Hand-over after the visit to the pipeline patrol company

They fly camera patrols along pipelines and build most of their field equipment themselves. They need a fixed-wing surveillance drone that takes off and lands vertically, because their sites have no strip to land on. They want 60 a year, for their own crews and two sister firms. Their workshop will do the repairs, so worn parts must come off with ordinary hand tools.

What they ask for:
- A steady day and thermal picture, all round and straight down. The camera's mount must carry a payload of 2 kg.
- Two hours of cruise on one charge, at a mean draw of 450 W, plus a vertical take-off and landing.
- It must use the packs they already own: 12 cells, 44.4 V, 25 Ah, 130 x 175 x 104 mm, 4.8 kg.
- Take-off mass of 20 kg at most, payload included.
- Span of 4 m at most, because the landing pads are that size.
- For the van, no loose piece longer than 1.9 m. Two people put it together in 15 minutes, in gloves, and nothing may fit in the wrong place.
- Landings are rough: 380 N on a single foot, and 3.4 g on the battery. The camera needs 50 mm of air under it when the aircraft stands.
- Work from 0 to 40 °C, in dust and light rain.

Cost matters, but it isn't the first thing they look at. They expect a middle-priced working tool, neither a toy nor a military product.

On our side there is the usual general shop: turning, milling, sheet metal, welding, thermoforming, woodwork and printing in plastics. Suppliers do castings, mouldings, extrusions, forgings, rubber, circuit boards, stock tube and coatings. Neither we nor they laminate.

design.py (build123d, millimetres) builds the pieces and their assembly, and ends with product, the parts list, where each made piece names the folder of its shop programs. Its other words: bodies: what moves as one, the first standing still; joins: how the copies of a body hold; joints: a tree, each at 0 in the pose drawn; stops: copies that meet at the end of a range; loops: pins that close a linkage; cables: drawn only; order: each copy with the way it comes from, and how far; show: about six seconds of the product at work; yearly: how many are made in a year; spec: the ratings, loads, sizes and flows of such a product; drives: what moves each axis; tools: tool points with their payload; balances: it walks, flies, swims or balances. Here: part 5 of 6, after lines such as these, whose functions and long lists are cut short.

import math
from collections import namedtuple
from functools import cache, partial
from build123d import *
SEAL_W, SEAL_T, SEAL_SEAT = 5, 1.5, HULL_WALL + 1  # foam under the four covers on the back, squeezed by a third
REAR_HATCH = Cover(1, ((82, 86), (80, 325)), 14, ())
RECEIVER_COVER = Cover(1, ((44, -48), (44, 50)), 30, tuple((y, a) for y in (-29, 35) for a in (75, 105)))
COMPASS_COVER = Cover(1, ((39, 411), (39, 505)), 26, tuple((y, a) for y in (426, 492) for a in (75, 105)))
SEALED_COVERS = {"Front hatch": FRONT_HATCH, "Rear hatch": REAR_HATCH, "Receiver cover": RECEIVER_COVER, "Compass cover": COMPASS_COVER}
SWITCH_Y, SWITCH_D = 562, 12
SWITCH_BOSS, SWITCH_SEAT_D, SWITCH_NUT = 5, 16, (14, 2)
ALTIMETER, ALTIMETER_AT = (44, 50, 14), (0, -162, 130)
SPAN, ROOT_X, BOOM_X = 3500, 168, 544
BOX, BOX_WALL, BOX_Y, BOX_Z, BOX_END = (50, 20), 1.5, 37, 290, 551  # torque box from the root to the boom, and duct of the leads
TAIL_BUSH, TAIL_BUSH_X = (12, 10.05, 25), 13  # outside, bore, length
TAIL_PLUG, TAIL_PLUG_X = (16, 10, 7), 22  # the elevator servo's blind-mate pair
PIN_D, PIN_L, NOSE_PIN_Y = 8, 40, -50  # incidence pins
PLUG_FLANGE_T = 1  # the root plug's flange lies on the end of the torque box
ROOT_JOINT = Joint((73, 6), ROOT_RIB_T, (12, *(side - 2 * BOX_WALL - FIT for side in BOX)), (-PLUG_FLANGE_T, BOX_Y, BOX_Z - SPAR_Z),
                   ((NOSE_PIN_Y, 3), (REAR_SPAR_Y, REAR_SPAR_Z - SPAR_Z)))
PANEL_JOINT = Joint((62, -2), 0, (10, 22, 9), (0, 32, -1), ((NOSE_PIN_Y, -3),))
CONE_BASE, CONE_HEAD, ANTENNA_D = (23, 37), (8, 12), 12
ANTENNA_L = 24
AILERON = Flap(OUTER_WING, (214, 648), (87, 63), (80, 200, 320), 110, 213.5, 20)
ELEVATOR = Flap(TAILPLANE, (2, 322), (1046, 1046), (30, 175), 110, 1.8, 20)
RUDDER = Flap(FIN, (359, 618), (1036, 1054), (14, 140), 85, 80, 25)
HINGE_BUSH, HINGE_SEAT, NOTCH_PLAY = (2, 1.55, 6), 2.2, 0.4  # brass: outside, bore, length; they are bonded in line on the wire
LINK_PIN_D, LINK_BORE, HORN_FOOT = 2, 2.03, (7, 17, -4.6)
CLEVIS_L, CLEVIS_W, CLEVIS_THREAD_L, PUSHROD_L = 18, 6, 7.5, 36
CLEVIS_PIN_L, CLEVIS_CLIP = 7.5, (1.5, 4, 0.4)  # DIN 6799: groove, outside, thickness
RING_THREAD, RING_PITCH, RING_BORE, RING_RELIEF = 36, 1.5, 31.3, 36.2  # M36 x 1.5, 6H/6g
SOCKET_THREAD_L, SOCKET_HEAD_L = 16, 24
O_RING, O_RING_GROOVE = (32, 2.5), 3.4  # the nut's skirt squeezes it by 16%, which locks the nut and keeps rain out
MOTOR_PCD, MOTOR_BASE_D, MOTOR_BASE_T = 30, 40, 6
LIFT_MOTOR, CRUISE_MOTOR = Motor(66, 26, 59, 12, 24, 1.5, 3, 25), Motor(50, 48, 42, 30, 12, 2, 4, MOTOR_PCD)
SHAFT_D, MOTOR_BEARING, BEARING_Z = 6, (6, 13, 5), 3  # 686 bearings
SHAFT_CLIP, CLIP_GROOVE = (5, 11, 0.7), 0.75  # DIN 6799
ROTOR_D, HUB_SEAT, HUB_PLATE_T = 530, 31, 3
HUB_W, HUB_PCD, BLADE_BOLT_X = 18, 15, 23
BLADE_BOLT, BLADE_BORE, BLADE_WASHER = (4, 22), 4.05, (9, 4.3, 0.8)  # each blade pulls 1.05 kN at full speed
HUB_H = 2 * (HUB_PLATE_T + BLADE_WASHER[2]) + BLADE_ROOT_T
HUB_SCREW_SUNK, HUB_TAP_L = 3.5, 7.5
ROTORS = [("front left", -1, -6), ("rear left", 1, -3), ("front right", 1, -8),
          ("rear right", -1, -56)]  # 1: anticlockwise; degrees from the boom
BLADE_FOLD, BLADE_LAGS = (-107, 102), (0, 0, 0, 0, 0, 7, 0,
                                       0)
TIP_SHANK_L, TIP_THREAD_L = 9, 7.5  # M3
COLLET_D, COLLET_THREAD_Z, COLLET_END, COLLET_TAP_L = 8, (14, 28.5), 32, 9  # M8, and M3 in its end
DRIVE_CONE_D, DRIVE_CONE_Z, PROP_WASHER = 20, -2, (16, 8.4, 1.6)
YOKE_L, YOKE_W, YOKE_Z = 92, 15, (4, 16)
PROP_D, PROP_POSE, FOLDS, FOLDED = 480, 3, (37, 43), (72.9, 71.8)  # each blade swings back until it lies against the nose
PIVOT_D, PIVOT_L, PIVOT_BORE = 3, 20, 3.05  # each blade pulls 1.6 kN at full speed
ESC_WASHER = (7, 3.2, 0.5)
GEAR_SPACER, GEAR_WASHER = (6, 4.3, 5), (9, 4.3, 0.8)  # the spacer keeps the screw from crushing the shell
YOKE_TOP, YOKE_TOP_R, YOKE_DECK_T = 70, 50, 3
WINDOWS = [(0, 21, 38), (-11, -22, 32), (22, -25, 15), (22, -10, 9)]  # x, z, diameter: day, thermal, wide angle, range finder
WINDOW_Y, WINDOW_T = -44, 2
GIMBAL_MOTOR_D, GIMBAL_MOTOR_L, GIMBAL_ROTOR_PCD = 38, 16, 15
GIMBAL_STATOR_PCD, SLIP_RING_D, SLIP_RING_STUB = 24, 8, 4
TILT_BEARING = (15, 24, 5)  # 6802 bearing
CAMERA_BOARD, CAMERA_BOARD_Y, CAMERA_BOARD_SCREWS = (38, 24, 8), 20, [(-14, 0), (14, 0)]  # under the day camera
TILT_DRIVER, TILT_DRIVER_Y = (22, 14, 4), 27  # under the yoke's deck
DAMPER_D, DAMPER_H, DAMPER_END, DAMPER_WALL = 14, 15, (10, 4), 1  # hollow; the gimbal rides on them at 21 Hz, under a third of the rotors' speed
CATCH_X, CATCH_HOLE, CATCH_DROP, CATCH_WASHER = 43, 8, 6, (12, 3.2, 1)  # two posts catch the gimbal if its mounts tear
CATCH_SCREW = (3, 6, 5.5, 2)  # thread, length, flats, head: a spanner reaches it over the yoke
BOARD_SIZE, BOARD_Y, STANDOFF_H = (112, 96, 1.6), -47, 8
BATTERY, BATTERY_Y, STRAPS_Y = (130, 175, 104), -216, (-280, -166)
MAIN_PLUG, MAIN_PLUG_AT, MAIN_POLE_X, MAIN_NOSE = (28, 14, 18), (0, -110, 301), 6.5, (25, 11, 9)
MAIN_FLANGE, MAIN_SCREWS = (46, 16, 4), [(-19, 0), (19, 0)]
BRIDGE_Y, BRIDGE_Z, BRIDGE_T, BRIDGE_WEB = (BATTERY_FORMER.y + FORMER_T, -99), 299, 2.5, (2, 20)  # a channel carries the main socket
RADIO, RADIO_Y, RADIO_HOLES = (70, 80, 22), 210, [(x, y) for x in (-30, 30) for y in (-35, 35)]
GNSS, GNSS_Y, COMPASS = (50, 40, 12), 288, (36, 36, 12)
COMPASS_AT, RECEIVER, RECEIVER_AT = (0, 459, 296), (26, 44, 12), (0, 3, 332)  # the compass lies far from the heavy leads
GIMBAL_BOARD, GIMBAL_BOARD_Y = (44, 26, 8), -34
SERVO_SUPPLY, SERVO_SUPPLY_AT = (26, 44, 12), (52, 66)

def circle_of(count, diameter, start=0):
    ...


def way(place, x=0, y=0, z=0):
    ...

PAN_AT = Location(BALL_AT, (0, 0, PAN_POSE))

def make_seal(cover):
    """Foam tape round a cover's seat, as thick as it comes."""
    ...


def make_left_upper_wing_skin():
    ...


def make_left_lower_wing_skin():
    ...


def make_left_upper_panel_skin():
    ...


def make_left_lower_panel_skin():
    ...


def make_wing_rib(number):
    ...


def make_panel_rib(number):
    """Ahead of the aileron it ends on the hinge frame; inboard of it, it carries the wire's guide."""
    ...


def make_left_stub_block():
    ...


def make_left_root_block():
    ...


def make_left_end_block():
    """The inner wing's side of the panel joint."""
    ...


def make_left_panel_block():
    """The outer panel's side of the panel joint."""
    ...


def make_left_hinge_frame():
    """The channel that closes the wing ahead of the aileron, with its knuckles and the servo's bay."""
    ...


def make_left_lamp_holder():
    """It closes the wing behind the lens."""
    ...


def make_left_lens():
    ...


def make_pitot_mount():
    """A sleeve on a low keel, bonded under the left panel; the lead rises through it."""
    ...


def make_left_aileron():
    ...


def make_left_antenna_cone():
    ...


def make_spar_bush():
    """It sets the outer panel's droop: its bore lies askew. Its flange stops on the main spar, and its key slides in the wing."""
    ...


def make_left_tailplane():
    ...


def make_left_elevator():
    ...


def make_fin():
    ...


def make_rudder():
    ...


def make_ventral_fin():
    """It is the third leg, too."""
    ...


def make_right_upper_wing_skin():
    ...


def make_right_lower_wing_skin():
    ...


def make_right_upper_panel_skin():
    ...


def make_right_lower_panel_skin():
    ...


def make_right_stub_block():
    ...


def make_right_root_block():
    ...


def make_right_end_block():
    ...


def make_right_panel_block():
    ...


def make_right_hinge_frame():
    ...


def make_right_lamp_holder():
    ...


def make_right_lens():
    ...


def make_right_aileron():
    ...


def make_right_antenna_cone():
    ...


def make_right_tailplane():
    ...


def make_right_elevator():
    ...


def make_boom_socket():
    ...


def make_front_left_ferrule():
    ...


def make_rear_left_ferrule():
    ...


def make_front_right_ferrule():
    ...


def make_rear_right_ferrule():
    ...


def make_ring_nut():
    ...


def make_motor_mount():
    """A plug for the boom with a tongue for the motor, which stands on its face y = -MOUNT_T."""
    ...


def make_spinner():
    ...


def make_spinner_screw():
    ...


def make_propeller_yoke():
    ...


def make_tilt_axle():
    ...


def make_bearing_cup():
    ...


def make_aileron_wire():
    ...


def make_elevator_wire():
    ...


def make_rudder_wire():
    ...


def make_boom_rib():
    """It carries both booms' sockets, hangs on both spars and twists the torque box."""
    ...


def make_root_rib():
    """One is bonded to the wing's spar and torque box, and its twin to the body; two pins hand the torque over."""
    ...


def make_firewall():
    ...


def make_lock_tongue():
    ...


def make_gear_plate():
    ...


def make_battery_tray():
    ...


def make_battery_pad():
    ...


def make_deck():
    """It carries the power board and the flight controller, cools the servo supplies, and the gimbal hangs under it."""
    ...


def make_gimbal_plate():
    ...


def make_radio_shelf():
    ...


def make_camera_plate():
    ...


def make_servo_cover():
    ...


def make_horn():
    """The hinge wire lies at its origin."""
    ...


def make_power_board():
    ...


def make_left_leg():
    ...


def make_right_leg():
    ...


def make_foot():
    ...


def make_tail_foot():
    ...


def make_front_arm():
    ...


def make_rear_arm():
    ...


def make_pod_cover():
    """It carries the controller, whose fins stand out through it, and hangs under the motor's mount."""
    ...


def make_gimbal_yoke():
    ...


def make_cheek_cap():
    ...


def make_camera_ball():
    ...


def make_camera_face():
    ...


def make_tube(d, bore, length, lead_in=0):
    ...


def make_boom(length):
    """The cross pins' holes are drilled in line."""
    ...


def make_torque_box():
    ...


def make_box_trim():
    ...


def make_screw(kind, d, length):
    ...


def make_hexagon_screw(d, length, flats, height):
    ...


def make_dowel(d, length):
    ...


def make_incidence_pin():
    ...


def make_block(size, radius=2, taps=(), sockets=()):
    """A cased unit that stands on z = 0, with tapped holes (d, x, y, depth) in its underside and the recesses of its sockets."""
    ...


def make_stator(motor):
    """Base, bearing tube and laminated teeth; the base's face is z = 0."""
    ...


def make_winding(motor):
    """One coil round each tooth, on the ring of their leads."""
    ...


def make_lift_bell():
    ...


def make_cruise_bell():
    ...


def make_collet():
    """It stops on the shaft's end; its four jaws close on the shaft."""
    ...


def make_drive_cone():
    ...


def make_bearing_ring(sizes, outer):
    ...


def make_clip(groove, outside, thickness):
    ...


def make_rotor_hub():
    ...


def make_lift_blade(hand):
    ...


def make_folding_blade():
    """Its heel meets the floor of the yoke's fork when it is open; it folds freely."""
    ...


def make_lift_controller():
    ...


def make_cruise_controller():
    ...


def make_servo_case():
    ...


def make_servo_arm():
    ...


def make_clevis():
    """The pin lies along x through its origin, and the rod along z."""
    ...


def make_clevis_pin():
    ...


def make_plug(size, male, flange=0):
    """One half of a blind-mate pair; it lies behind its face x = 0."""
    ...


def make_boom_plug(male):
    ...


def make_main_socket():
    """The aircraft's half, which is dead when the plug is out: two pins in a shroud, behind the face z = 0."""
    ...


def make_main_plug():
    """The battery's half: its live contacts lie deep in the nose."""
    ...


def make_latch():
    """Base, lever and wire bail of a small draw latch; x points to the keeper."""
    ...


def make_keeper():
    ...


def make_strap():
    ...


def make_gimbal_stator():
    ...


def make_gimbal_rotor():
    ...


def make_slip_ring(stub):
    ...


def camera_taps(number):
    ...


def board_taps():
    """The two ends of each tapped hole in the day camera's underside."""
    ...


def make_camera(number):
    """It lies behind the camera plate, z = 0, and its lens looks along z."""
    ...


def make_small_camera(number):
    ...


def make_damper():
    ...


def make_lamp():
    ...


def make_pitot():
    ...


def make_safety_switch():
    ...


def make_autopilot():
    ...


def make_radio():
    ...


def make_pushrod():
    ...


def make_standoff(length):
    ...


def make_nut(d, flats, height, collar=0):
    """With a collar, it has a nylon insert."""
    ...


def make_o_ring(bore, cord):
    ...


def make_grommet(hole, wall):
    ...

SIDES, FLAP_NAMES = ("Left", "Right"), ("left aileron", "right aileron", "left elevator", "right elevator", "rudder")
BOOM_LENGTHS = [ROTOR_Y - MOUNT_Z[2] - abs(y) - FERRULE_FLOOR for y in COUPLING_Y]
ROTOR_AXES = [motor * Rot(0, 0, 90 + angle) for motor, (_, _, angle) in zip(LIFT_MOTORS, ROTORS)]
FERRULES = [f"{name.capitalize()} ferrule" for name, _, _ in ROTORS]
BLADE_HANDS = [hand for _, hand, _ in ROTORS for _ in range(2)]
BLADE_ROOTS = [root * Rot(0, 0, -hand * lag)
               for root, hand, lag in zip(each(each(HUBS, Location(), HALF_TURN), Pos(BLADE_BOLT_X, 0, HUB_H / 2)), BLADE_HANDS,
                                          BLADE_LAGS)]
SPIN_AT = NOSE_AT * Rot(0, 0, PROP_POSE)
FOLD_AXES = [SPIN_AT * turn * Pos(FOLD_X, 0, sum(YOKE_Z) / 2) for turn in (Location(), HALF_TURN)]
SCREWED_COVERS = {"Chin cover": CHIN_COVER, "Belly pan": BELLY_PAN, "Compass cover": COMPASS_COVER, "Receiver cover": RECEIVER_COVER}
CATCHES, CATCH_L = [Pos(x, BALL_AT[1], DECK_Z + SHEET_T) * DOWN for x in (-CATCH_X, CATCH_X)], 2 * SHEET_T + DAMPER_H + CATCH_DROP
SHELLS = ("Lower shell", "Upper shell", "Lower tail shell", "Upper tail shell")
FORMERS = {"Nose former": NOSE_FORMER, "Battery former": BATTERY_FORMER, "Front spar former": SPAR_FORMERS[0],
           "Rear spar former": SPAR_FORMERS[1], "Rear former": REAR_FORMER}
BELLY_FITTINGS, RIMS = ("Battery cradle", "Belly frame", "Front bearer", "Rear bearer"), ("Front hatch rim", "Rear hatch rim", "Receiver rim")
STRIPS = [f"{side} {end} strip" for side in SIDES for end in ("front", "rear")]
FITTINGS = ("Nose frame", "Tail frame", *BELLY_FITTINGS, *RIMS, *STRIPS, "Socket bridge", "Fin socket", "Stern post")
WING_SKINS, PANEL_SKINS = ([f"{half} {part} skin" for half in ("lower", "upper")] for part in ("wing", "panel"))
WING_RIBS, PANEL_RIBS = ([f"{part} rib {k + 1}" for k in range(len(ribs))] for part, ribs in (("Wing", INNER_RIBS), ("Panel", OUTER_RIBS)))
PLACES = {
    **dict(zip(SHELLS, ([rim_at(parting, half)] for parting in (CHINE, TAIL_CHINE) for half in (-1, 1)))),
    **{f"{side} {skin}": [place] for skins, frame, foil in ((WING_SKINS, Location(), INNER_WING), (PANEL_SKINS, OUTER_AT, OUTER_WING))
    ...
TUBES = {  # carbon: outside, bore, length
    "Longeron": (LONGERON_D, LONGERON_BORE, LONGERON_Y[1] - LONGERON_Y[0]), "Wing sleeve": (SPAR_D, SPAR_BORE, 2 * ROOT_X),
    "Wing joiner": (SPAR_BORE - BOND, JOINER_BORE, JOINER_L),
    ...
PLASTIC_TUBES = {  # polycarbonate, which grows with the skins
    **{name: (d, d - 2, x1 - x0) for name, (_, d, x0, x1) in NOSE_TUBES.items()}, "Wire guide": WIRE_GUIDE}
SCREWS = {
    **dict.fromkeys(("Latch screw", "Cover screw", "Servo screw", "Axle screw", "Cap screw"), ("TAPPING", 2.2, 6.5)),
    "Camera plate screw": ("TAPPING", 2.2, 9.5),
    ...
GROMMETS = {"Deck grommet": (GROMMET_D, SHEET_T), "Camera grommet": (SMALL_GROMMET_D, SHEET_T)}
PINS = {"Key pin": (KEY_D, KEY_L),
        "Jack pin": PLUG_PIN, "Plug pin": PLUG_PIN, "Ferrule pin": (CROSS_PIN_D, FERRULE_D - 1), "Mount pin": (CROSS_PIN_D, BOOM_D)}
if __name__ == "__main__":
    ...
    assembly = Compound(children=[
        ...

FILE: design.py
        *[at * make_seal(REAR_HATCH) for at in PLACES["Rear hatch seal"]],  # Rear hatch seal
        *[at * make_seal(RECEIVER_COVER) for at in PLACES["Receiver cover seal"]],  # Receiver cover seal
        *[at * make_seal(COMPASS_COVER) for at in PLACES["Compass cover seal"]],  # Compass cover seal
        *[at * make_latch() for at in PLACES["Latch"]],  # Latch
        *[at * make_keeper() for at in PLACES["Keeper"]],  # Keeper
        *[at * make_screw(*SCREWS["Latch screw"]) for at in PLACES["Latch screw"]],  # Latch screw
        *[at * make_screw(*SCREWS["Cover screw"]) for at in PLACES["Cover screw"]],  # Cover screw
        *[at * make_left_upper_wing_skin() for at in PLACES["Left upper wing skin"]],  # Left upper wing skin
        *[at * make_right_upper_wing_skin() for at in PLACES["Right upper wing skin"]],  # Right upper wing skin
        *[at * make_left_lower_wing_skin() for at in PLACES["Left lower wing skin"]],  # Left lower wing skin
        *[at * make_right_lower_wing_skin() for at in PLACES["Right lower wing skin"]],  # Right lower wing skin
        *[at * make_left_upper_panel_skin() for at in PLACES["Left upper panel skin"]],  # Left upper panel skin
        *[at * make_right_upper_panel_skin() for at in PLACES["Right upper panel skin"]],  # Right upper panel skin
        *[at * make_left_lower_panel_skin() for at in PLACES["Left lower panel skin"]],  # Left lower panel skin
        *[at * make_right_lower_panel_skin() for at in PLACES["Right lower panel skin"]],  # Right lower panel skin
        *[at * make_left_stub_block() for at in PLACES["Left stub block"]],  # Left stub block
        *[at * make_right_stub_block() for at in PLACES["Right stub block"]],  # Right stub block
        *[at * make_left_root_block() for at in PLACES["Left root block"]],  # Left root block
        *[at * make_right_root_block() for at in PLACES["Right root block"]],  # Right root block
        *[at * make_left_end_block() for at in PLACES["Left end block"]],  # Left end block
        *[at * make_right_end_block() for at in PLACES["Right end block"]],  # Right end block
        *[at * make_left_panel_block() for at in PLACES["Left panel block"]],  # Left panel block
        *[at * make_right_panel_block() for at in PLACES["Right panel block"]],  # Right panel block
        *[at * make_left_hinge_frame() for at in PLACES["Left hinge frame"]],  # Left hinge frame
        *[at * make_right_hinge_frame() for at in PLACES["Right hinge frame"]],  # Right hinge frame
        *[at * make_left_lamp_holder() for at in PLACES["Left lamp holder"]],  # Left lamp holder
        *[at * make_right_lamp_holder() for at in PLACES["Right lamp holder"]],  # Right lamp holder
        *[at * make_wing_rib(1) for at in PLACES["Wing rib 1"]],  # Wing rib 1
        *[at * make_wing_rib(2) for at in PLACES["Wing rib 2"]],  # Wing rib 2
        *[at * make_wing_rib(3) for at in PLACES["Wing rib 3"]],  # Wing rib 3
        *[at * make_wing_rib(4) for at in PLACES["Wing rib 4"]],  # Wing rib 4
        *[at * make_wing_rib(5) for at in PLACES["Wing rib 5"]],  # Wing rib 5
        *[at * make_wing_rib(6) for at in PLACES["Wing rib 6"]],  # Wing rib 6
        *[at * make_panel_rib(1) for at in PLACES["Panel rib 1"]],  # Panel rib 1
        *[at * make_panel_rib(2) for at in PLACES["Panel rib 2"]],  # Panel rib 2
        *[at * make_panel_rib(3) for at in PLACES["Panel rib 3"]],  # Panel rib 3
        *[at * make_panel_rib(4) for at in PLACES["Panel rib 4"]],  # Panel rib 4
        *[at * make_panel_rib(5) for at in PLACES["Panel rib 5"]],  # Panel rib 5
        *[at * make_panel_rib(6) for at in PLACES["Panel rib 6"]],  # Panel rib 6
        *[at * make_panel_rib(7) for at in PLACES["Panel rib 7"]],  # Panel rib 7
        *[at * make_tube(*PLASTIC_TUBES["Root nose tube"]) for at in PLACES["Root nose tube"]],  # Root nose tube
        *[at * make_tube(*PLASTIC_TUBES["Mid nose tube"]) for at in PLACES["Mid nose tube"]],  # Mid nose tube
        *[at * make_tube(*PLASTIC_TUBES["Panel nose tube"]) for at in PLACES["Panel nose tube"]],  # Panel nose tube
        *[at * make_tube(*PLASTIC_TUBES["Wire guide"]) for at in PLACES["Wire guide"]],  # Wire guide
        *[at * make_pitot_mount() for at in PLACES["Pitot mount"]],  # Pitot mount
        *[at * make_left_lens() for at in PLACES["Left lens"]],  # Left lens
        *[at * make_right_lens() for at in PLACES["Right lens"]],  # Right lens
        *[at * make_left_antenna_cone() for at in PLACES["Left antenna cone"]],  # Left antenna cone
        *[at * make_right_antenna_cone() for at in PLACES["Right antenna cone"]],  # Right antenna cone
        *[at * make_left_aileron() for at in PLACES["Left aileron"]],  # Left aileron
        *[at * make_right_aileron() for at in PLACES["Right aileron"]],  # Right aileron
        *[at * make_left_tailplane() for at in PLACES["Left tailplane"]],  # Left tailplane
        *[at * make_right_tailplane() for at in PLACES["Right tailplane"]],  # Right tailplane
        *[at * make_left_elevator() for at in PLACES["Left elevator"]],  # Left elevator
        *[at * make_right_elevator() for at in PLACES["Right elevator"]],  # Right elevator
        *[at * make_fin() for at in PLACES["Fin"]],  # Fin
        *[at * make_rudder() for at in PLACES["Rudder"]],  # Rudder
        *[at * make_ventral_fin() for at in PLACES["Ventral fin"]],  # Ventral fin
        *[at * make_spar_bush() for at in PLACES["Spar bush"]],  # Spar bush
        *[at * make_lock_tongue() for at in PLACES["Lock tongue"]],  # Lock tongue
        *[at * make_screw(*SCREWS["Tongue screw"]) for at in PLACES["Tongue screw"]],  # Tongue screw
        *[at * make_tube(*TUBES["Wing sleeve"]) for at in PLACES["Wing sleeve"]],  # Wing sleeve
        *[at * make_tube(*TUBES["Wing joiner"], lead_in=1.5) for at in PLACES["Wing joiner"]],  # Wing joiner
        *[at * make_tube(*TUBES["Main spar"]) for at in PLACES["Main spar"]],  # Main spar
        *[at * make_tube(*TUBES["Rear spar"]) for at in PLACES["Rear spar"]],  # Rear spar
        *[at * make_torque_box() for at in PLACES["Torque box"]],  # Torque box
        *[at * make_box_trim() for at in PLACES["Box trim"]],  # Box trim
        *[at * make_root_rib() for at in PLACES["Root rib"]],  # Root rib
        *[at * make_tube(*TUBES["Outer spar"], lead_in=0.7) for at in PLACES["Outer spar"]],  # Outer spar
        *[at * make_tube(*TUBES["Tail spar"], lead_in=0.7) for at in PLACES["Tail spar"]],  # Tail spar
        *[at * make_tube(*TAIL_BUSH) for at in PLACES["Tail bush"]],  # Tail bush
        *[at * make_tube(*TUBES["Fin spar"]) for at in PLACES["Fin spar"]],  # Fin spar
        *[at * make_tube(*TUBES["Ventral spar"]) for at in PLACES["Ventral spar"]],  # Ventral spar
        *[at * make_incidence_pin() for at in PLACES["Root pin"]],  # Root pin
        *[at * make_plug(ROOT_JOINT.plug, male=False) for at in PLACES["Root socket"]],  # Root socket
        *[at * make_plug(ROOT_JOINT.plug, male=True, flange=PLUG_FLANGE_T) for at in PLACES["Root plug"]],  # Root plug
        *[at * make_incidence_pin() for at in PLACES["Panel pin"]],  # Panel pin
        *[at * make_plug(PANEL_JOINT.plug, male=False) for at in PLACES["Panel socket"]],  # Panel socket
        *[at * make_plug(PANEL_JOINT.plug, male=True) for at in PLACES["Panel plug"]],  # Panel plug
        *[at * make_plug(TAIL_PLUG, male=False) for at in PLACES["Tail socket"]],  # Tail socket
        *[at * make_plug(TAIL_PLUG, male=True) for at in PLACES["Tail plug"]],  # Tail plug
        *[at * make_dowel(ANTENNA_D, ANTENNA_L) for at in PLACES["Antenna"]],  # Antenna
        *[at * make_lamp() for at in PLACES["Tip light"]],  # Tip light
        *[at * make_pitot() for at in PLACES["Pitot tube"]],  # Pitot tube
        *[at * make_aileron_wire() for at in PLACES["Aileron wire"]],  # Aileron wire
        *[at * make_elevator_wire() for at in PLACES["Elevator wire"]],  # Elevator wire
        *[at * make_rudder_wire() for at in PLACES["Rudder wire"]],  # Rudder wire
        *[at * make_tube(*HINGE_BUSH) for at in PLACES["Knuckle bush"]],  # Knuckle bush
        *[at * make_tube(*HINGE_BUSH) for at in PLACES["Flap bush"]],  # Flap bush
        *[at * make_screw(*SCREWS["Rudder screw"]) for at in PLACES["Rudder screw"]],  # Rudder screw
        *[at * make_servo_case() for at in PLACES["Servo case"]],  # Servo case
        *[at * make_servo_arm() for at in PLACES["Servo arm"]],  # Servo arm
        *[at * make_servo_cover() for at in PLACES["Servo cover"]],  # Servo cover
        *[at * make_horn() for at in PLACES["Horn"]],  # Horn
        *[at * make_clevis() for at in PLACES["Clevis"]],  # Clevis
        *[at * make_screw(*SCREWS["Servo screw"]) for at in PLACES["Servo screw"]],  # Servo screw
        *[at * make_clevis_pin() for at in PLACES["Clevis pin"]],  # Clevis pin
        *[at * make_clip(*CLEVIS_CLIP) for at in PLACES["Clevis clip"]],  # Clevis clip
        *[at * make_pushrod() for at in PLACES["Pushrod"]],  # Pushrod
        *[at * make_nut(3, 5.5, 1.5) for at in PLACES["Lock nut"]],  # Lock nut
        *[at * make_boom_rib() for at in PLACES["Boom rib"]],  # Boom rib
        *[at * make_boom_socket() for at in PLACES["Boom socket"]],  # Boom socket
        *[at * make_front_left_ferrule() for at in PLACES["Front left ferrule"]],  # Front left ferrule
        *[at * make_rear_left_ferrule() for at in PLACES["Rear left ferrule"]],  # Rear left ferrule
        *[at * make_front_right_ferrule() for at in PLACES["Front right ferrule"]],  # Front right ferrule
        *[at * make_rear_right_ferrule() for at in PLACES["Rear right ferrule"]],  # Rear right ferrule
        *[at * make_ring_nut() for at in PLACES["Ring nut"]],  # Ring nut
        *[at * make_screw(*SCREWS["Socket screw"]) for at in PLACES["Socket screw"]],  # Socket screw
        *[at * make_dowel(*PINS["Key pin"]) for at in PLACES["Key pin"]],  # Key pin
        *[at * make_dowel(*PINS["Jack pin"]) for at in PLACES["Jack pin"]],  # Jack pin
        *[at * make_dowel(*PINS["Plug pin"]) for at in PLACES["Plug pin"]],  # Plug pin
        *[at * make_dowel(*PINS["Ferrule pin"]) for at in PLACES["Ferrule pin"]],  # Ferrule pin
        *[at * make_dowel(*PINS["Mount pin"]) for at in PLACES["Mount pin"]],  # Mount pin
        *[at * make_o_ring(*O_RING) for at in PLACES["Nut O-ring"]],  # Nut O-ring
        *[at * make_boom_plug(male=False) for at in PLACES["Boom jack"]],  # Boom jack
        *[at * make_boom_plug(male=True) for at in PLACES["Boom plug"]],  # Boom plug
        *[at * make_boom(BOOM_LENGTHS[0]) for at in PLACES["Front boom"]],  # Front boom
        *[at * make_boom(BOOM_LENGTHS[1]) for at in PLACES["Rear boom"]],  # Rear boom
        *[at * make_motor_mount() for at in PLACES["Motor mount"]],  # Motor mount
        *[at * make_front_arm() for at in PLACES["Front arm"]],  # Front arm
        *[at * make_rear_arm() for at in PLACES["Rear arm"]],  # Rear arm
        *[at * make_pod_cover() for at in PLACES["Pod cover"]],  # Pod cover
        *[at * make_screw(*SCREWS["Pod screw"]) for at in PLACES["Pod screw"]],  # Pod screw
        *[at * make_stator(LIFT_MOTOR) for at in PLACES["Lift stator"]],  # Lift stator
        *[at * make_winding(LIFT_MOTOR) for at in PLACES["Lift winding"]],  # Lift winding
        *[at * make_lift_bell() for at in PLACES["Lift bell"]],  # Lift bell
        *[at * make_bearing_ring(MOTOR_BEARING, outer=True) for at in PLACES["Lift bearing outer ring"]],  # Lift bearing outer ring
        *[at * make_bearing_ring(MOTOR_BEARING, outer=False) for at in PLACES["Lift bearing inner ring"]],  # Lift bearing inner ring
        *[at * make_clip(*SHAFT_CLIP) for at in PLACES["Lift shaft clip"]],  # Lift shaft clip
        *[at * make_screw(*SCREWS["Lift motor screw"]) for at in PLACES["Lift motor screw"]],  # Lift motor screw
        *[at * make_lift_controller() for at in PLACES["Lift controller"]],  # Lift controller
        *[at * make_rotor_hub() for at in PLACES["Rotor hub"]],  # Rotor hub
        *[at * make_screw(*SCREWS["Hub screw"]) for at in PLACES["Hub screw"]],  # Hub screw
        *[at * make_screw("ISO4762", *BLADE_BOLT) for at in PLACES["Blade bolt"]],  # Blade bolt
        *[at * make_nut(BLADE_BOLT[0], 7, 3.2, collar=1.8) for at in PLACES["Blade nut"]],  # Blade nut
        *[at * make_tube(*BLADE_WASHER) for at in PLACES["Blade washer"]],  # Blade washer
        *[at * make_lift_blade(-1) for at in PLACES["Clockwise blade"]],  # Clockwise blade
        *[at * make_lift_blade(1) for at in PLACES["Anticlockwise blade"]],  # Anticlockwise blade
        *[at * make_firewall() for at in PLACES["Firewall"]],  # Firewall
        *[at * make_screw(*SCREWS["Firewall screw"]) for at in PLACES["Firewall screw"]],  # Firewall screw
        *[at * make_stator(CRUISE_MOTOR) for at in PLACES["Cruise stator"]],  # Cruise stator
        *[at * make_winding(CRUISE_MOTOR) for at in PLACES["Cruise winding"]],  # Cruise winding
        *[at * make_cruise_bell() for at in PLACES["Cruise bell"]],  # Cruise bell
        *[at * make_bearing_ring(MOTOR_BEARING, outer=True) for at in PLACES["Cruise bearing outer ring"]],  # Cruise bearing outer ring
        *[at * make_bearing_ring(MOTOR_BEARING, outer=False) for at in PLACES["Cruise bearing inner ring"]],  # Cruise bearing inner ring
        *[at * make_clip(*SHAFT_CLIP) for at in PLACES["Cruise shaft clip"]],  # Cruise shaft clip
        *[at * make_screw(*SCREWS["Cruise motor screw"]) for at in PLACES["Cruise motor screw"]],  # Cruise motor screw
        *[at * make_cruise_controller() for at in PLACES["Cruise controller"]],  # Cruise controller
        *[at * make_screw(*SCREWS["Controller screw"]) for at in PLACES["Controller screw"]],  # Controller screw
        *[at * make_tube(*ESC_WASHER) for at in PLACES["Controller washer"]],  # Controller washer
        *[at * make_nut(3, 5.5, 2.4, collar=1.6) for at in PLACES["Controller nut"]],  # Controller nut
        *[at * make_collet() for at in PLACES["Collet"]],  # Collet
        *[at * make_drive_cone() for at in PLACES["Drive cone"]],  # Drive cone
        *[at * make_propeller_yoke() for at in PLACES["Propeller yoke"]],  # Propeller yoke
        *[at * make_tube(*PROP_WASHER) for at in PLACES["Propeller washer"]],  # Propeller washer
        *[at * make_nut(COLLET_D, 13, 6.8, collar=2.4) for at in PLACES["Propeller nut"]],  # Propeller nut
        *[at * make_spinner() for at in PLACES["Spinner"]],  # Spinner
        *[at * make_folding_blade() for at in PLACES["Folding blade"]],  # Folding blade
        *[at * make_screw("ISO4762", PIVOT_D, PIVOT_L) for at in PLACES["Blade pivot"]],  # Blade pivot
        *[at * make_nut(PIVOT_D, 5.5, 2.4, collar=1.6) for at in PLACES["Pivot nut"]],  # Pivot nut
        *[at * make_spinner_screw() for at in PLACES["Spinner screw"]],  # Spinner screw
        *[at * make_gear_plate() for at in PLACES["Gear plate"]],  # Gear plate
        *[at * make_left_leg() for at in PLACES["Left leg"]],  # Left leg
        *[at * make_right_leg() for at in PLACES["Right leg"]],  # Right leg
        *[at * make_foot() for at in PLACES["Foot"]],  # Foot
        *[at * make_tail_foot() for at in PLACES["Tail foot"]],  # Tail foot
        *[at * make_tube(*GEAR_SPACER) for at in PLACES["Gear spacer"]],  # Gear spacer
        *[at * make_tube(*GEAR_WASHER) for at in PLACES["Gear washer"]],  # Gear washer
        *[at * make_screw(*SCREWS["Gear screw"]) for at in PLACES["Gear screw"]],  # Gear screw
        *[at * make_screw(*SCREWS["Leg bolt"]) for at in PLACES["Leg bolt"]],  # Leg bolt
        *[at * make_screw(*SCREWS["Foot screw"]) for at in PLACES["Foot screw"]],  # Foot screw
        *[at * make_screw(*SCREWS["Tail foot screw"]) for at in PLACES["Tail foot screw"]],  # Tail foot screw
        *[at * make_gimbal_plate() for at in PLACES["Gimbal plate"]],  # Gimbal plate
        *[at * make_damper() for at in PLACES["Damper"]],  # Damper
        *[at * make_standoff(CATCH_L) for at in PLACES["Catch post"]],  # Catch post
        *[at * make_tube(*CATCH_WASHER) for at in PLACES["Catch washer"]],  # Catch washer
        *[at * make_hexagon_screw(*CATCH_SCREW) for at in PLACES["Catch screw"]],  # Catch screw
        *[at * make_gimbal_stator() for at in PLACES["Gimbal stator"]],  # Gimbal stator
        *[at * make_gimbal_rotor() for at in PLACES["Gimbal rotor"]],  # Gimbal rotor
        *[at * make_slip_ring(stub=False) for at in PLACES["Slip ring"]],  # Slip ring
        *[at * make_slip_ring(stub=True) for at in PLACES["Slip ring stub"]],  # Slip ring stub
        *[at * make_block(GIMBAL_BOARD) for at in PLACES["Gimbal controller"]],  # Gimbal controller
        *[at * make_block(TILT_DRIVER, 1) for at in PLACES["Tilt driver"]],  # Tilt driver
        *[at * make_block(CAMERA_BOARD, 2, [(2.7, x, y, CAMERA_BOARD[2]) for x, y in CAMERA_BOARD_SCREWS]) for at in PLACES["Camera board"]],  # Camera board
        *[at * make_screw(*SCREWS["Camera board screw"]) for at in PLACES["Camera board screw"]],  # Camera board screw
        *[at * make_gimbal_yoke() for at in PLACES["Gimbal yoke"]],  # Gimbal yoke
        *[at * make_cheek_cap() for at in PLACES["Cheek cap"]],  # Cheek cap
        *[at * make_camera_ball() for at in PLACES["Camera ball"]],  # Camera ball
        *[at * make_camera_face() for at in PLACES["Camera face"]],  # Camera face
        *[at * make_tilt_axle() for at in PLACES["Tilt axle"]],  # Tilt axle
        *[at * make_bearing_cup() for at in PLACES["Bearing cup"]],  # Bearing cup
        *[at * make_camera_plate() for at in PLACES["Camera plate"]],  # Camera plate
        *[at * make_bearing_ring(TILT_BEARING, outer=True) for at in PLACES["Tilt bearing outer ring"]],  # Tilt bearing outer ring
        *[at * make_bearing_ring(TILT_BEARING, outer=False) for at in PLACES["Tilt bearing inner ring"]],  # Tilt bearing inner ring
        *[at * make_camera(0) for at in PLACES["Day camera"]],  # Day camera
        *[at * make_camera(1) for at in PLACES["Thermal camera"]],  # Thermal camera
        *[at * make_small_camera(2) for at in PLACES["Wide camera"]],  # Wide camera
        *[at * make_small_camera(3) for at in PLACES["Range finder"]],  # Range finder
        *[at * make_tube(WINDOWS[0][2], 0, WINDOW_T) for at in PLACES["Day window"]],  # Day window
        *[at * make_tube(WINDOWS[1][2], 0, WINDOW_T) for at in PLACES["Thermal window"]],  # Thermal window
        *[at * make_tube(WINDOWS[2][2], 0, WINDOW_T) for at in PLACES["Wide window"]],  # Wide window
        *[at * make_tube(WINDOWS[3][2], 0, WINDOW_T) for at in PLACES["Range window"]],  # Range window
        *[at * make_screw(*SCREWS["Damper screw"]) for at in PLACES["Damper screw"]],  # Damper screw
        *[at * make_screw(*SCREWS["Pan stator screw"]) for at in PLACES["Pan stator screw"]],  # Pan stator screw
        *[at * make_screw(*SCREWS["Tilt stator screw"]) for at in PLACES["Tilt stator screw"]],  # Tilt stator screw
        *[at * make_screw(*SCREWS["Gimbal rotor screw"]) for at in PLACES["Gimbal rotor screw"]],  # Gimbal rotor screw
        *[at * make_screw(*SCREWS["Axle screw"]) for at in PLACES["Axle screw"]],  # Axle screw
        *[at * make_screw(*SCREWS["Cap screw"]) for at in PLACES["Cap screw"]],  # Cap screw
        *[at * make_screw(*SCREWS["Camera plate screw"]) for at in PLACES["Camera plate screw"]],  # Camera plate screw
        *[at * make_screw(*SCREWS["Camera screw"]) for at in PLACES["Camera screw"]],  # Camera screw
        *[at * make_deck() for at in PLACES["Deck"]],  # Deck
        *[at * make_standoff(STANDOFF_H) for at in PLACES["Standoff"]],  # Standoff
        *[at * make_power_board() for at in PLACES["Power board"]],  # Power board
        *[at * make_autopilot() for at in PLACES["Flight controller"]],  # Flight controller
        *[at * make_block(SERVO_SUPPLY) for at in PLACES["Servo supply"]],  # Servo supply
        *[at * make_screw(*SCREWS["Deck screw"]) for at in PLACES["Deck screw"]],  # Deck screw
        *[at * make_screw(*SCREWS["Board screw"]) for at in PLACES["Board screw"]],  # Board screw
        *[at * make_battery_tray() for at in PLACES["Battery tray"]],  # Battery tray
        *[at * make_battery_pad() for at in PLACES["Battery pad"]],  # Battery pad
        *[at * make_block(BATTERY, 4) for at in PLACES["Battery"]],  # Battery
        *[at * make_strap() for at in PLACES["Battery strap"]],  # Battery strap
        *[at * make_screw(*SCREWS["Tray screw"]) for at in PLACES["Tray screw"]],  # Tray screw
        *[at * make_main_socket() for at in PLACES["Main socket"]],  # Main socket
        *[at * make_screw(*SCREWS["Main socket screw"]) for at in PLACES["Main socket screw"]],  # Main socket screw
        *[at * make_main_plug() for at in PLACES["Main plug"]],  # Main plug
        *[at * make_radio_shelf() for at in PLACES["Radio shelf"]],  # Radio shelf
        *[at * make_radio() for at in PLACES["Radio"]],  # Radio
        *[at * make_screw(*SCREWS["Shelf screw"]) for at in PLACES["Shelf screw"]],  # Shelf screw
        *[at * make_screw(*SCREWS["Radio screw"]) for at in PLACES["Radio screw"]],  # Radio screw
        *[at * make_block(GNSS) for at in PLACES["Satellite receiver"]],  # Satellite receiver
        *[at * make_block(COMPASS) for at in PLACES["Compass"]],  # Compass
        *[at * make_block(RECEIVER) for at in PLACES["Pilot receiver"]],  # Pilot receiver
        *[at * make_block(ALTIMETER) for at in PLACES["Altimeter"]],  # Altimeter
        *[at * make_safety_switch() for at in PLACES["Safety switch"]],  # Safety switch
        *[at * make_nut(SWITCH_D, *SWITCH_NUT) for at in PLACES["Switch nut"]],  # Switch nut
        *[at * make_grommet(*GROMMETS["Deck grommet"]) for at in PLACES["Deck grommet"]],  # Deck grommet
        *[at * make_grommet(*GROMMETS["Camera grommet"]) for at in PLACES["Camera grommet"]],  # Camera grommet
    ])


# ================================================================ the product
def xyz(vector):
    return [round(c, 4) for c in vector]


def copies(*names, share=(0, 1)):
    """The copies of pieces; with a share (k, n), those of the k-th of n like assemblies."""
    k, n = share
    return [f"{name}-{i + 1}" for name in names for i in range(len(PLACES[name]) * k // n, len(PLACES[name]) * (k + 1) // n)]


def place_of(copy):
    name, number = copy.rsplit("-", 1)
    return PLACES[name][int(number) - 1]


def handed(*parts):
    return [f"{side} {part}" for side in SIDES for part in parts]


def made(material, finish, *names):
    return {name: {"folder": name.lower().replace(" ", "_"), "material": material, "finish": finish} for name in names}


def bought(name, grams, finish="black plastic", material=None, threads=()):
    return {"bought": name, "grams": grams, "finish": finish, **({"material": material} if material else {}),
            **({"threads": list(threads)} if threads else {})}


def tapped(d, points, z0, z1, male=False):
    return [{"male": male, "d": d, "pitch": {2.5: 0.45, 3: 0.5, 4: 0.7, 8: 1.25, 12: 0.75}[d], "from": xyz((x, y, z0)), "to": xyz((x, y, z1))}
            for x, y in points]


def ring_thread(male, z):
    return [{"male": male, "d": RING_THREAD, "pitch": RING_PITCH, "from": [0, 0, 0], "to": [0, 0, z]}]


def motor_pieces(kind, motor, name, grams, shaft_taps=()):
    return {f"{kind} stator": bought(name, grams[0], ANODISED, threads=tapped(motor.screw, circle_of(4, motor.pcd, 45), 0, MOTOR_BASE_T)),
            f"{kind} winding": bought(name, grams[1], "copper"), f"{kind} bell": bought(name, grams[2], ANODISED, threads=shaft_taps),
            f"{kind} bearing outer ring": bought(name, 1.8, "steel"), f"{kind} bearing inner ring": bought(name, 0.9, "steel"),
            f"{kind} shaft clip": bought(name, 0.3, "blackened steel")}


GREY, WHITE, BLACK = "#7d90aa paint", "white paint", "black paint"
ANODISED, DARK = "black anodised", "#14181c plastic"
SERVO = "wing servo 7.4 V, 1 N m, steel gears 300:1, position sensor"
GIMBAL_MOTOR = "gimbal motor 24 V, hollow shaft, 0.25 N m, with magnetic encoder"
COLLET = f"collet adapter for a propeller, {SHAFT_D} shaft to M{COLLET_D}, with drive cone"
SLIP_RING, LATCH, RING = "slip ring 12 ways, 1 A", "draw latch 40 mm with keeper", "BEARING 6802"
PIECES = {
    **made("PC", GREY, *SHELLS, *handed(*WING_SKINS, *PANEL_SKINS)),
    **made("plywood", "plywood", *FORMERS, "Spar saddle", *WING_RIBS, *PANEL_RIBS),
    **made("PA12", "white plastic", *FITTINGS, *handed("stub block", "root block", "lamp holder")),
    **made("PA12", GREY, "Front hatch", "Rear hatch", *SCREWED_COVERS, "Fin", "Rudder", "Ventral fin", "Front arm", "Rear arm", "Pod cover",
           "Nose frame", "Stern post", "Pitot mount",
           *handed("end block", "panel block", "hinge frame", "aileron", "antenna cone", "tailplane", "elevator")),
    **made("PA12", WHITE, "Gimbal yoke", "Cheek cap", "Camera ball", "Camera face"), **made("PA12", BLACK, "Foot"),
    **made("PA12", "#b89b5e paint", "Tail foot"),
    **made("PA12", "white plastic", "Spar bush"), **made("resin", "clear", "Left lens", "Right lens"),
    **made("aluminium 6061-T6", ANODISED, "Boom socket", *FERRULES, "Motor mount", "Propeller yoke", "Tilt axle", "Bearing cup"),
    **made("aluminium 6061-T6", "dark grey anodised", "Ring nut"),
    **made("aluminium 6061-T6", "polished aluminium", "Spinner"), **made("aluminium 7075-T6", BLACK, "Left leg", "Right leg"),
    **made("aluminium 7075-T6", "aluminium", "Boom rib", "Lock tongue", "Gear plate"), **made("aluminium 7075-T6", GREY, "Root rib"),
    **made("aluminium 6061-T6", GREY, "Servo cover", "Horn"),
    **made("aluminium 6061-T6", "aluminium", "Firewall", "Battery tray", "Deck", "Gimbal plate", "Radio shelf", "Camera plate"),
    **made("stainless steel 304", "stainless steel", "Aileron wire", "Elevator wire", "Rudder wire"),
    **made("aluminium 7075-T6", "polished aluminium", "Spinner screw"),

    **made("foam", "black foam", "Battery pad"), **made("FR4", "green", "Power board"),
    **{name: bought(f"carbon fibre tube {d:g} x {bore:g} x {length:g}", round(1.55e-3 * math.pi / 4 * (d * d - bore * bore) * length, 1),
                    material="carbon fibre")
       for name, (d, bore, length) in TUBES.items()},
    **{name: bought(f"polycarbonate tube {d:g} x {bore:g} x {length:g}", round(1.2e-3 * math.pi / 4 * (d * d - bore * bore) * length, 1),
                    "white plastic", "PC")
       for name, (d, bore, length) in PLASTIC_TUBES.items()},
    "Torque box": bought(f"carbon fibre box tube {BOX[0]} x {BOX[1]} x {BOX_WALL}, {BOX_END - ROOT_X} long, braided at 45 degrees",
                         round(1.55e-3 * 2 * BOX_WALL * (sum(BOX) - 2 * BOX_WALL) * (BOX_END - ROOT_X), 1), material="carbon fibre"),
    "Box trim": bought(f"rubber edge trim for {BOX_WALL} mm", 1.3, "black rubber", "rubber"),
    **{f"{name} seal": bought(f"soft self-adhesive closed-cell foam tape {SEAL_W} x {SEAL_T}", grams, "black foam", "foam")
       for name, grams in zip(SEALED_COVERS, (1, 0.8, 0.4, 0.3))},
    "Tail bush": bought("carbon fibre sleeve tube {} x {} x {}".format(*TAIL_BUSH), 1.3, material="carbon fibre"),
    **dict.fromkeys(("Knuckle bush", "Flap bush"), bought("brass tube {} x {} x {}".format(*HINGE_BUSH), 0.06, "brass", "brass C260")),
    **{name: {"bought": f"{kind} {'' if kind == 'TAPPING' else 'M'}{d:g}x{length:g}"} for name, (kind, d, length) in SCREWS.items()},
    **{name: {"bought": f"ISO2338 {d:g}x{length:g}"} for name, (d, length) in PINS.items()},
    **{name: bought(f"rubber grommet for a hole of {hole} in {wall} mm", round(hole * 0.04, 1), "black rubber", "rubber")
       for name, (hole, wall) in GROMMETS.items()},
    "Gear spacer": bought("spacer sleeve {} x {} x {}".format(*GEAR_SPACER), 0.6, "stainless steel", "stainless steel 304"),
    "Lock nut": {"bought": "ISO4035 M3"},
    "Collet": bought(COLLET, 9, "steel", "steel C45", [*tapped(COLLET_D, [(0, 0)], *COLLET_THREAD_Z, male=True),
                                                     *tapped(3, [(0, 0)], COLLET_END, COLLET_END - COLLET_TAP_L)]),
    "Drive cone": bought(COLLET, 4, "aluminium", "aluminium 7075-T6"),
    "Propeller washer": {"bought": f"ISO7089 M{COLLET_D}"}, "Propeller nut": {"bought": f"ISO10511 M{COLLET_D}"},
    "Blade bolt": bought("rotor blade screw M{} x {}, class 12.9, plain shank".format(*BLADE_BOLT), 3, "blackened steel",
                         threads=tapped(BLADE_BOLT[0], [(0, 0)], 1 - HUB_H, -BLADE_BOLT[1], male=True)),
    "Blade nut": {"bought": f"ISO10511 M{BLADE_BOLT[0]}", "finish": "blackened steel"},
    "Blade washer": {"bought": f"NYLON M{BLADE_BOLT[0]}"},
    "Catch post": {"bought": f"STANDOFF M3x{CATCH_L}"},
    "Catch washer": bought("large washer {1} x {0} x {2}".format(*CATCH_WASHER), 0.8, "stainless steel", "stainless steel 304"),
    "Pushrod": {"bought": f"ROD M3x{PUSHROD_L}"}, "Standoff": {"bought": f"STANDOFF M3x{STANDOFF_H}"},
    "Nut O-ring": {"bought": "ORING {}x{}".format(*O_RING)},
    "Clevis pin": bought(f"headed pin {LINK_PIN_D} x {CLEVIS_PIN_L} with groove", 0.2, "stainless steel", "stainless steel 304"),
    "Clevis clip": {"bought": f"DIN6799 {CLEVIS_CLIP[0]}"},
    "Blade pivot": bought(f"propeller blade screw M{PIVOT_D} x {PIVOT_L}, class 12.9, plain shank", 1.4, "blackened steel",
                          threads=tapped(PIVOT_D, [(0, 0)], 0.5 - YOKE_W, -PIVOT_L, male=True)),
    "Pivot nut": {"bought": f"ISO10511 M{PIVOT_D}"}, "Gear washer": {"bought": "ISO7089 M4"},
    "Controller washer": {"bought": "ISO7089 M3"}, "Controller nut": {"bought": "ISO10511 M3"},
    "Tilt bearing outer ring": {"bought": RING}, "Tilt bearing inner ring": {"bought": RING},
    **dict.fromkeys(("Root pin", "Panel pin"), bought(f"carbon fibre pin {PIN_D} x {PIN_L}, pointed", 3, material="carbon fibre")),
    **motor_pieces("Lift", LIFT_MOTOR, "brushless outrunner motor 6012, 180 rpm/V, 44 V 1500 W", (132, 70, 102),
                   tapped(3, circle_of(2, HUB_PCD), HUB_SEAT, HUB_SEAT - HUB_TAP_L)),
    **motor_pieces("Cruise", CRUISE_MOTOR, "brushless outrunner motor 4130, 200 rpm/V, 44 V 1500 W", (170, 85, 132)),
    "Lift controller": bought("brushless motor controller 12S 60 A, potted", 48, ANODISED),
    "Cruise controller": bought("brushless motor controller 12S 80 A with brake", 72, ANODISED),
    "Rotor hub": bought("folding rotor hub, 8 mm roots on 4 mm bolts", 26, ANODISED, "aluminium 7075-T6"),
    **{f"{hand} blade": bought(f"carbon rotor blade 21 x 7 inch, {hand.lower()}", 24, material="carbon fibre")
       for hand in ("Clockwise", "Anticlockwise")},
    "Folding blade": bought("carbon folding propeller blade 19 x 12 inch", 19, material="carbon fibre"),
    "Servo case": bought(SERVO, 26, ANODISED), "Servo arm": bought(SERVO, 3, ANODISED),
    "Clevis": bought("clevis M3", 1.2, "aluminium", "aluminium 6061-T6", tapped(3, [(0, 0)], CLEVIS_L, CLEVIS_L - CLEVIS_THREAD_L)),
    "Latch": bought(LATCH, 5, "stainless steel"), "Keeper": bought(LATCH, 1, "stainless steel"),
    "Root socket": bought("blind-mate socket, 2 x 80 A, 12 signals and 1 coaxial", 14),
    "Root plug": bought("blind-mate plug, 2 x 80 A, 12 signals and 1 coaxial", 14),
    "Panel socket": bought("blind-mate socket, 9 ways", 3), "Panel plug": bought("blind-mate plug, 9 ways", 3),
    "Tail socket": bought("blind-mate socket, 3 ways", 1.5), "Tail plug": bought("blind-mate plug, 3 ways", 1.5),
    "Boom jack": bought("round socket, 2 x 40 A and signal", 5), "Boom plug": bought("round plug, 2 x 40 A and signal", 5),
    "Main socket": bought("anti-spark panel inlet 150 A, shrouded pins", 17, "#d8a020 plastic",
                          threads=tapped(3, MAIN_SCREWS, *(BRIDGE_Z - BRIDGE_T - MAIN_PLUG_AT[2] - z for z in (0, MAIN_FLANGE[2])))),
    "Main plug": bought("anti-spark plug 150 A, sunk female contacts", 14, "#d8a020 plastic"),
    "Battery": bought("lithium-ion battery 12S 44.4 V 25 Ah with protection, 150 A fuse and thermistor", 4800),
    "Battery strap": {**bought("hook-and-loop strap 20 mm", 9, "black fabric", "fabric"), "flexible": True},
    "Flight controller": bought("flight controller 5 V 3 W, inertial sensors and barometer, servo rail 20 A with two inlets", 75),
    "Servo supply": bought("potted step-down regulator, 100 V in, 7.4 V 12 A out, with ideal diode", 32, ANODISED),
    "Radio": bought("data and video radio 24 V 8 W", 115, ANODISED, threads=tapped(3, RADIO_HOLES, 0, 6)),
    "Satellite receiver": bought("satellite receiver 5 V 0.5 W", 32), "Compass": bought("compass 5 V 0.1 W", 14),
    "Pilot receiver": bought("remote control receiver 5 V 0.5 W", 13),
    "Altimeter": bought("radar altimeter 5 to 13 V 1.5 W", 36),
    "Safety switch": bought("push switch 12 mm, 5 V", 6, "stainless steel", threads=tapped(SWITCH_D, [(0, 0)], 0, -10, male=True)),
    "Switch nut": bought(f"panel nut M{SWITCH_D} x 0.75", 1, "stainless steel", threads=tapped(SWITCH_D, [(0, 0)], 0, SWITCH_NUT[1])),
    "Antenna": bought("stub antenna 1.4 GHz", 6, GREY), "Tip light": {"bought": "LED 5"},
    "Pitot tube": bought("pitot tube with airspeed sensor 5 V", 12, "aluminium"),
    "Gimbal stator": bought(GIMBAL_MOTOR, 30, ANODISED, threads=tapped(2.5, circle_of(3, GIMBAL_STATOR_PCD), 0, 4.5)),
    "Gimbal rotor": bought(GIMBAL_MOTOR, 22, ANODISED, threads=tapped(2.5, circle_of(3, GIMBAL_ROTOR_PCD, 60), GIMBAL_MOTOR_L, 11.5)),
    "Slip ring": bought(SLIP_RING, 2), "Slip ring stub": bought(SLIP_RING, 1),
    "Gimbal controller": bought("gimbal controller 24 V 4 W, with the pan motor's driver, CAN", 12),
    "Tilt driver": bought("gimbal motor driver 24 V 3 W, with encoder input, CAN", 3),
    "Camera board": bought("camera board 24 V 3 W: gyro and accelerometer, camera supplies, video encoder, Ethernet and CAN", 16),
    "Damper": bought(f"hollow silicone mount {DAMPER_D} x {DAMPER_H}, 3 N/mm, M3 inserts", 3, "black rubber",
                     threads=[*tapped(3, [(0, 0)], 0, DAMPER_END[1]), *tapped(3, [(0, 0)], DAMPER_H, DAMPER_H - DAMPER_END[1])]),
    **{name: bought(label, grams, threads=tapped(2.5, camera_taps(k), 0, -6)) for k, (name, label, grams) in
       enumerate((("Day camera", "zoom camera block 10x, 12 V 3 W", 135),
                  ("Thermal camera", "thermal camera core 640 x 512, 5 V 1 W", 62)))},
    "Wide camera": bought("wide-angle camera 5 V 0.5 W", 6), "Range finder": bought("laser range finder 5 V 1 W", 8),
    **{f"{name} window": bought(f"coated glass window {WINDOWS[k][2]} x {WINDOW_T}", round(2e-3 * WINDOWS[k][2] ** 2 * WINDOW_T, 1), finish,
                                "glass")
       for k, name, finish in ((0, "Day", DARK), (2, "Wide", "#a8609a plastic"), (3, "Range", DARK))},
    "Thermal window": bought(f"coated germanium window {WINDOWS[1][2]} x {WINDOW_T}, 8 to 14 um", 8.6, DARK,
                             "glass"),
}
PIECES["Spinner screw"]["threads"] = tapped(3, [(0, 0)], TIP_THREAD_L - TIP_SHANK_L, -TIP_SHANK_L, male=True)
PIECES["Day camera"]["threads"] += [{"male": False, "d": 2.5, "pitch": 0.45, "from": xyz(a), "to": xyz(b)} for a, b in board_taps()]
PIECES["Boom socket"]["threads"], PIECES["Ring nut"]["threads"] = ring_thread(True, -SOCKET_THREAD_L), ring_thread(False,
        1 - SOCKET_THREAD_L)

# ---------------------------------------------------------------- bodies, joints and drives
FLAP_SHELLS = copies("Left aileron", "Right aileron", "Left elevator", "Right elevator", "Rudder")
FLAP_SEATS = copies("Left hinge frame", "Right hinge frame", "Left tailplane", "Right tailplane", "Fin")
FLAP_WIRES = copies("Aileron wire", "Elevator wire", "Rudder wire")
FLAPS = (AILERON, AILERON, ELEVATOR, ELEVATOR, RUDDER)
FLAP_THROWS = [flap.throw for flap in FLAPS]
ROTOR_NAMES = [f"{name} rotor" for name, _, _ in ROTORS]
BOOM_TUBES, ARMS = ([f"{end} {part}-{n}" for n in (1, 2) for end in ("Front", "Rear")] for part in ("boom", "arm"))
ROTOR_BLADES = [copies("Anticlockwise blade" if hand > 0 else "Clockwise blade", share=(k // 2, 2))
                for k, (_, hand, _) in enumerate(ROTORS)]
LIFT_BLADES = {f"{rotor} blade {n + 1}": blade_ for rotor, pair in zip(ROTOR_NAMES, ROTOR_BLADES) for n, blade_ in enumerate(pair)}
MOTOR_PARTS = ("stator", "winding", "bearing outer ring", "bell", "bearing inner ring", "shaft clip")
OPTICS, GLASS = ("Day camera", "Thermal camera", "Wide camera", "Range finder"), ("Day window", "Thermal window", "Wide window",
        "Range window")


def bushes(name, k):
    """The copies on the k-th control surface's hinge."""
    first = sum(len(flap.knuckles) for flap in FLAPS[:k])
    return copies(name)[first:first + len(FLAPS[k].knuckles)]


BODIES = {
    "airframe": copies("Lower shell"),
    **{name: copies(*(f"Lift {part}" for part in MOTOR_PARTS[3:]), "Rotor hub", "Hub screw", "Blade bolt", "Blade nut", "Blade washer",
                    share=(k, 4))
       for k, name in enumerate(ROTOR_NAMES)},
    **{name: [blade_] for name, blade_ in LIFT_BLADES.items()},
    "propeller": copies(*(f"Cruise {part}" for part in MOTOR_PARTS[3:]), "Collet", "Drive cone", "Propeller yoke", "Propeller washer",
                        "Propeller nut", "Spinner", "Spinner screw", "Blade pivot", "Pivot nut"),
    "left blade": ["Folding blade-1"], "right blade": ["Folding blade-2"],
    **{name: [FLAP_SHELLS[k], f"Horn-{k + 1}", *bushes("Flap bush", k)] for k, name in enumerate(FLAP_NAMES)},
    **{f"{name} servo": [f"Servo arm-{k + 1}"] for k, name in enumerate(FLAP_NAMES)},
    **{f"{name} pushrod": copies("Pushrod", "Lock nut", "Clevis", "Clevis pin", "Clevis clip", share=(k, 5))
       for k, name in enumerate(FLAP_NAMES)},
    "camera yoke": [*copies("Gimbal yoke", "Cheek cap", "Cap screw", "Tilt axle", "Axle screw", "Tilt bearing inner ring",
                            "Tilt stator screw", "Tilt driver"), "Gimbal stator-2", "Slip ring-2",
                    *copies("Gimbal rotor", "Slip ring stub", "Gimbal rotor screw", share=(0, 2))],
    "camera ball": [*copies("Camera ball", "Camera face", "Bearing cup", "Tilt bearing outer ring", "Camera plate", "Camera grommet",
                            "Camera plate screw", "Camera screw", "Camera board", "Camera board screw", *OPTICS, *GLASS),
                    *copies("Gimbal rotor", "Slip ring stub", "Gimbal rotor screw", share=(1, 2))]}


def hinge_joint(name, on, place, axis=(0, 0, 1), moves=None, **words):
    return {"name": name, "type": "hinge", "on": on, "moves": moves or name, "at": xyz(place.position), "axis": xyz(way(place, *axis)),
            **words}


def drive(joint, by, rated, peak, speed):
    return {"joint": joint, "by": by, "rated": rated, "peak": peak, "speed": speed, "brake": False}


OPEN_BLADES = {f"{side.lower()} blade": -fold for side, fold in zip(SIDES, FOLDS)}
JOINTS = [
    *(hinge_joint(name, "airframe", axis, (0, 0, hand)) for name, axis, (_, hand, _) in zip(ROTOR_NAMES, ROTOR_AXES, ROTORS)),
    *(hinge_joint(name, ROTOR_NAMES[k // 2], BLADE_ROOTS[k], (0, 0, -BLADE_HANDS[k]), range=[end - BLADE_LAGS[k] for end in BLADE_FOLD],
                  holds_by=[blade_, f"Blade washer-{2 * k + 1}"])
      for k, (name, blade_) in enumerate(LIFT_BLADES.items())),  # bolt and lock nut pinch the root between two nylon washers
    hinge_joint("propeller", "airframe", SPIN_AT),
    *(hinge_joint(name, "propeller", axis, (0, 1, 0), range=[low, folded + low], holds_by="load")
      for (name, low), axis, folded in zip(OPEN_BLADES.items(), FOLD_AXES, FOLDED)),
    *(joint for k, (name, throw) in enumerate(zip(FLAP_NAMES, FLAP_THROWS)) for joint in (
        hinge_joint(name, "airframe", PLACES["Horn"][k], range=[-throw, throw]),
        hinge_joint(f"{name} servo", "airframe", PLACES["Servo arm"][k], (1, 0, 0), range=[-throw, throw]),
        hinge_joint(f"{name} pushrod", f"{name} servo", PLACES["Clevis"][2 * k], (1, 0, 0), range=[-throw, throw]))),
    hinge_joint("camera pan", "airframe", PAN_AT * Pos(0, 0, YOKE_TOP), moves="camera yoke"),
    hinge_joint("camera tilt", "camera yoke", PAN_AT, (1, 0, 0), moves="camera ball")]
LOOPS = [{"between": [f"{name} pushrod", name], "at": xyz(place.position), "axis": xyz(way(place, x=1))}
         for name, place in zip(FLAP_NAMES, PLACES["Clevis"][1::2])]
# A lift rotor gives 40 N at 4470 rpm and 1.05 N m, in hover, 45 N at 1.18 N m with the payload, and 72 N at 6000 rpm.
# The propeller cruises at 4700 rpm; 8000 is its motor's top speed.
DRIVES = [*(drive(name, copies("Lift stator", "Lift bell", share=(k, 4)), 1.2, 1.9, 6000 * 6) for k, name in enumerate(ROTOR_NAMES)),
          drive("propeller", copies("Cruise stator", "Cruise bell"), 0.9, 1.5, 8000 * 6),
          *(drive(f"{name} servo", copies("Servo case", "Servo arm", share=(k, 5)), 0.5, 1.0, 400) for k, name in enumerate(FLAP_NAMES)),
          *(drive(name, copies("Gimbal stator", "Gimbal rotor", share=(k, 2)), 0.1, 0.25, 300)
            for k, name in enumerate(("camera pan", "camera tilt")))]


# ---------------------------------------------------------------- joins
def joined(how, first, *others):
    return [[other, first, how] for other in others]


def wing_joins(k):
    """The frame is bonded with the wing plugged on, so that joiner and pins line up. Skins and ribs are bonded to it at their root only."""
    side = lambda *parts: copies(*(f"{SIDES[k]} {part}" for part in parts))
    own = lambda *names: copies(*names, share=(k, 2))
    stub, root, end, panel, frame, holder = side("stub block", "root block", "end block", "panel block", "hinge frame", "lamp holder")
    (body_rib, root_rib), (main, rear, boom_rib, torque_box) = own("Root rib"), own("Main spar", "Rear spar", "Boom rib", "Torque box")
    in_wing = [root, end, *own(*WING_RIBS, "Root nose tube", "Mid nose tube")]
    in_panel = [panel, frame, holder, *own(*PANEL_RIBS, "Panel nose tube")]
    return [*joined("glue", boom_rib, main, rear, torque_box, *own("Boom socket")),
            *joined("glue", root_rib, main, torque_box, root, *own("Root pin")), *joined("glue", rear, own("Root pin")[1]),
            *joined("glue", main, *own("Spar bush")), *joined("glue", torque_box, *own("Root plug", "Box trim")),
            *(join for skins, inside in ((side(*WING_SKINS), in_wing), (side(*PANEL_SKINS), in_panel), (copies(*SHELLS[:2]), [stub, body_rib]))
              for skin in skins for join in joined("glue", skin, *inside)),
            *joined("glue", *side(*WING_SKINS)), *joined("glue", *side(*PANEL_SKINS)),
            *joined("glue", end, *own("Panel socket")), *joined("glue", *side("antenna cone", "upper wing skin"), *own("Antenna")),
            *joined("glue", stub, body_rib, *own("Root socket")), *joined("glue", "Wing sleeve-1", body_rib, stub),
            *joined("glue", panel, *own("Outer spar", "Panel pin", "Panel plug", "Wire guide")),
            *joined("glue", frame, *own("Wire guide")), *joined("glue", holder, *side("lens"), *own("Tip light"))]


def boom_joins(k):
    """Jack, plug and controller are bedded in silicone; the leads have the slack to draw jack and plug out of their seats."""
    own = lambda *names: copies(*names, share=(k, 4))
    sleeve = f"{FERRULES[k]}-1"
    return [*joined("glue", BOOM_TUBES[k], sleeve, ARMS[k], *own("Motor mount", "Ferrule pin", "Mount pin")),
            *joined("glue", sleeve, *own("Boom plug", "Plug pin", "Ferrule pin")), *joined("glue", *own("Motor mount", "Mount pin")),
            *joined("glue", *own("Boom socket", "Boom jack", "Jack pin")), *joined("press", *own("Boom socket", "Key pin")),
            *joined("glue", *own("Pod cover", "Lift controller"))]


JOINS = [  # skins are bonded with a tough polyurethane adhesive, which doesn't craze them
    *joined("glue", "Lower shell-1", *copies("Upper shell", "Nose frame", "Tail frame", *FORMERS, *BELLY_FITTINGS, *STRIPS)),
    *joined("glue", "Upper shell-1", *copies("Nose frame", "Tail frame", *FORMERS, *RIMS, *STRIPS)),
    *joined("glue", *copies(*SHELLS[2:])),
    *(join for shell in copies(*SHELLS[2:]) for join in joined("glue", shell, *copies("Tail frame", "Fin socket", "Stern post"))),
    *(join for longeron in copies("Longeron") for join in joined("glue", longeron, *copies(*FORMERS)[1:])),
    *(join for saddle in copies("Spar saddle") for join in joined("glue", saddle, *copies("Wing sleeve", "Front spar former", "Rear spar former"))),
    *([f"{cover} seal-1", rim, "glue"] for cover, rim in zip(SEALED_COVERS, copies(*RIMS, "Tail frame"))),
    *joined("glue", *copies("Battery former", "Socket bridge")),
    *joined("glue", *copies("Nose frame", "Firewall")), *joined("glue", *copies("Battery cradle", "Altimeter", "Gear spacer")),
    # these sit on double-sided tape, which peels off; its foam damps the sensors, and under the servo supplies it conducts heat
    *(join for pair in (("Tail frame", "Compass"), ("Receiver rim", "Pilot receiver"), ("Radio shelf", "Satellite receiver"),
                        ("Deck", "Flight controller", "Servo supply"), ("Gimbal plate", "Gimbal controller"), ("Gimbal yoke", "Tilt driver"))
      for join in joined("glue", *copies(*pair))),
    *joined("press", *copies("Main plug", "Main socket")),  # sprung contacts hold it, and a hand pulls it
    *joined("press", "Deck-1", *copies("Standoff", "Catch post")), *joined("glue", *copies("Battery tray", "Battery pad")),
    *joined("tie", "Battery-1", *copies("Battery strap")),
    *joined("clamp", *copies("Cruise bell", "Collet")),
    *joined("glue", "Wing joiner-1", "Main spar-1"),
    *joined("glue", *copies("Ventral spar", "Tail frame", "Ventral fin")),
    *joined("glue", *copies("Ventral fin", "Lower shell")),
    *joined("glue", *copies("Fin spar", "Fin socket", "Fin")), *joined("glue", *copies("Fin", "Upper tail shell", "Tail spar"), "Lock tongue-5"),
    *joined("glue", *copies("Pitot mount", "Left lower panel skin", "Pitot tube")),
    *joined("glue", "Fin-1", *copies("Tail socket")),
    *([piece, half, "glue"] for name in ("Tail plug", "Tail bush") for piece, half in zip(copies(name), FLAP_SEATS[2:])),
    *wing_joins(0), *wing_joins(1), *(join for k in range(4) for join in boom_joins(k)),
    # the wires end in blind holes; the rudder's stands on its screw, and the tips of the others are bedded in silicone,
    # which keeps them in while panels and tailplane are off, and gives way to pliers
    *([wire, seat, "glue"] for wire, seat in zip(copies("Aileron wire", "Elevator wire"), FLAP_SEATS)),
    *([bush, shells[k], "glue"] for name, shells in (("Knuckle bush", FLAP_SEATS), ("Flap bush", FLAP_SHELLS)) for k in range(5)
      for bush in bushes(name, k)),
    *([horn, shell, "glue"] for horn, shell in zip(copies("Horn"), FLAP_SHELLS)),
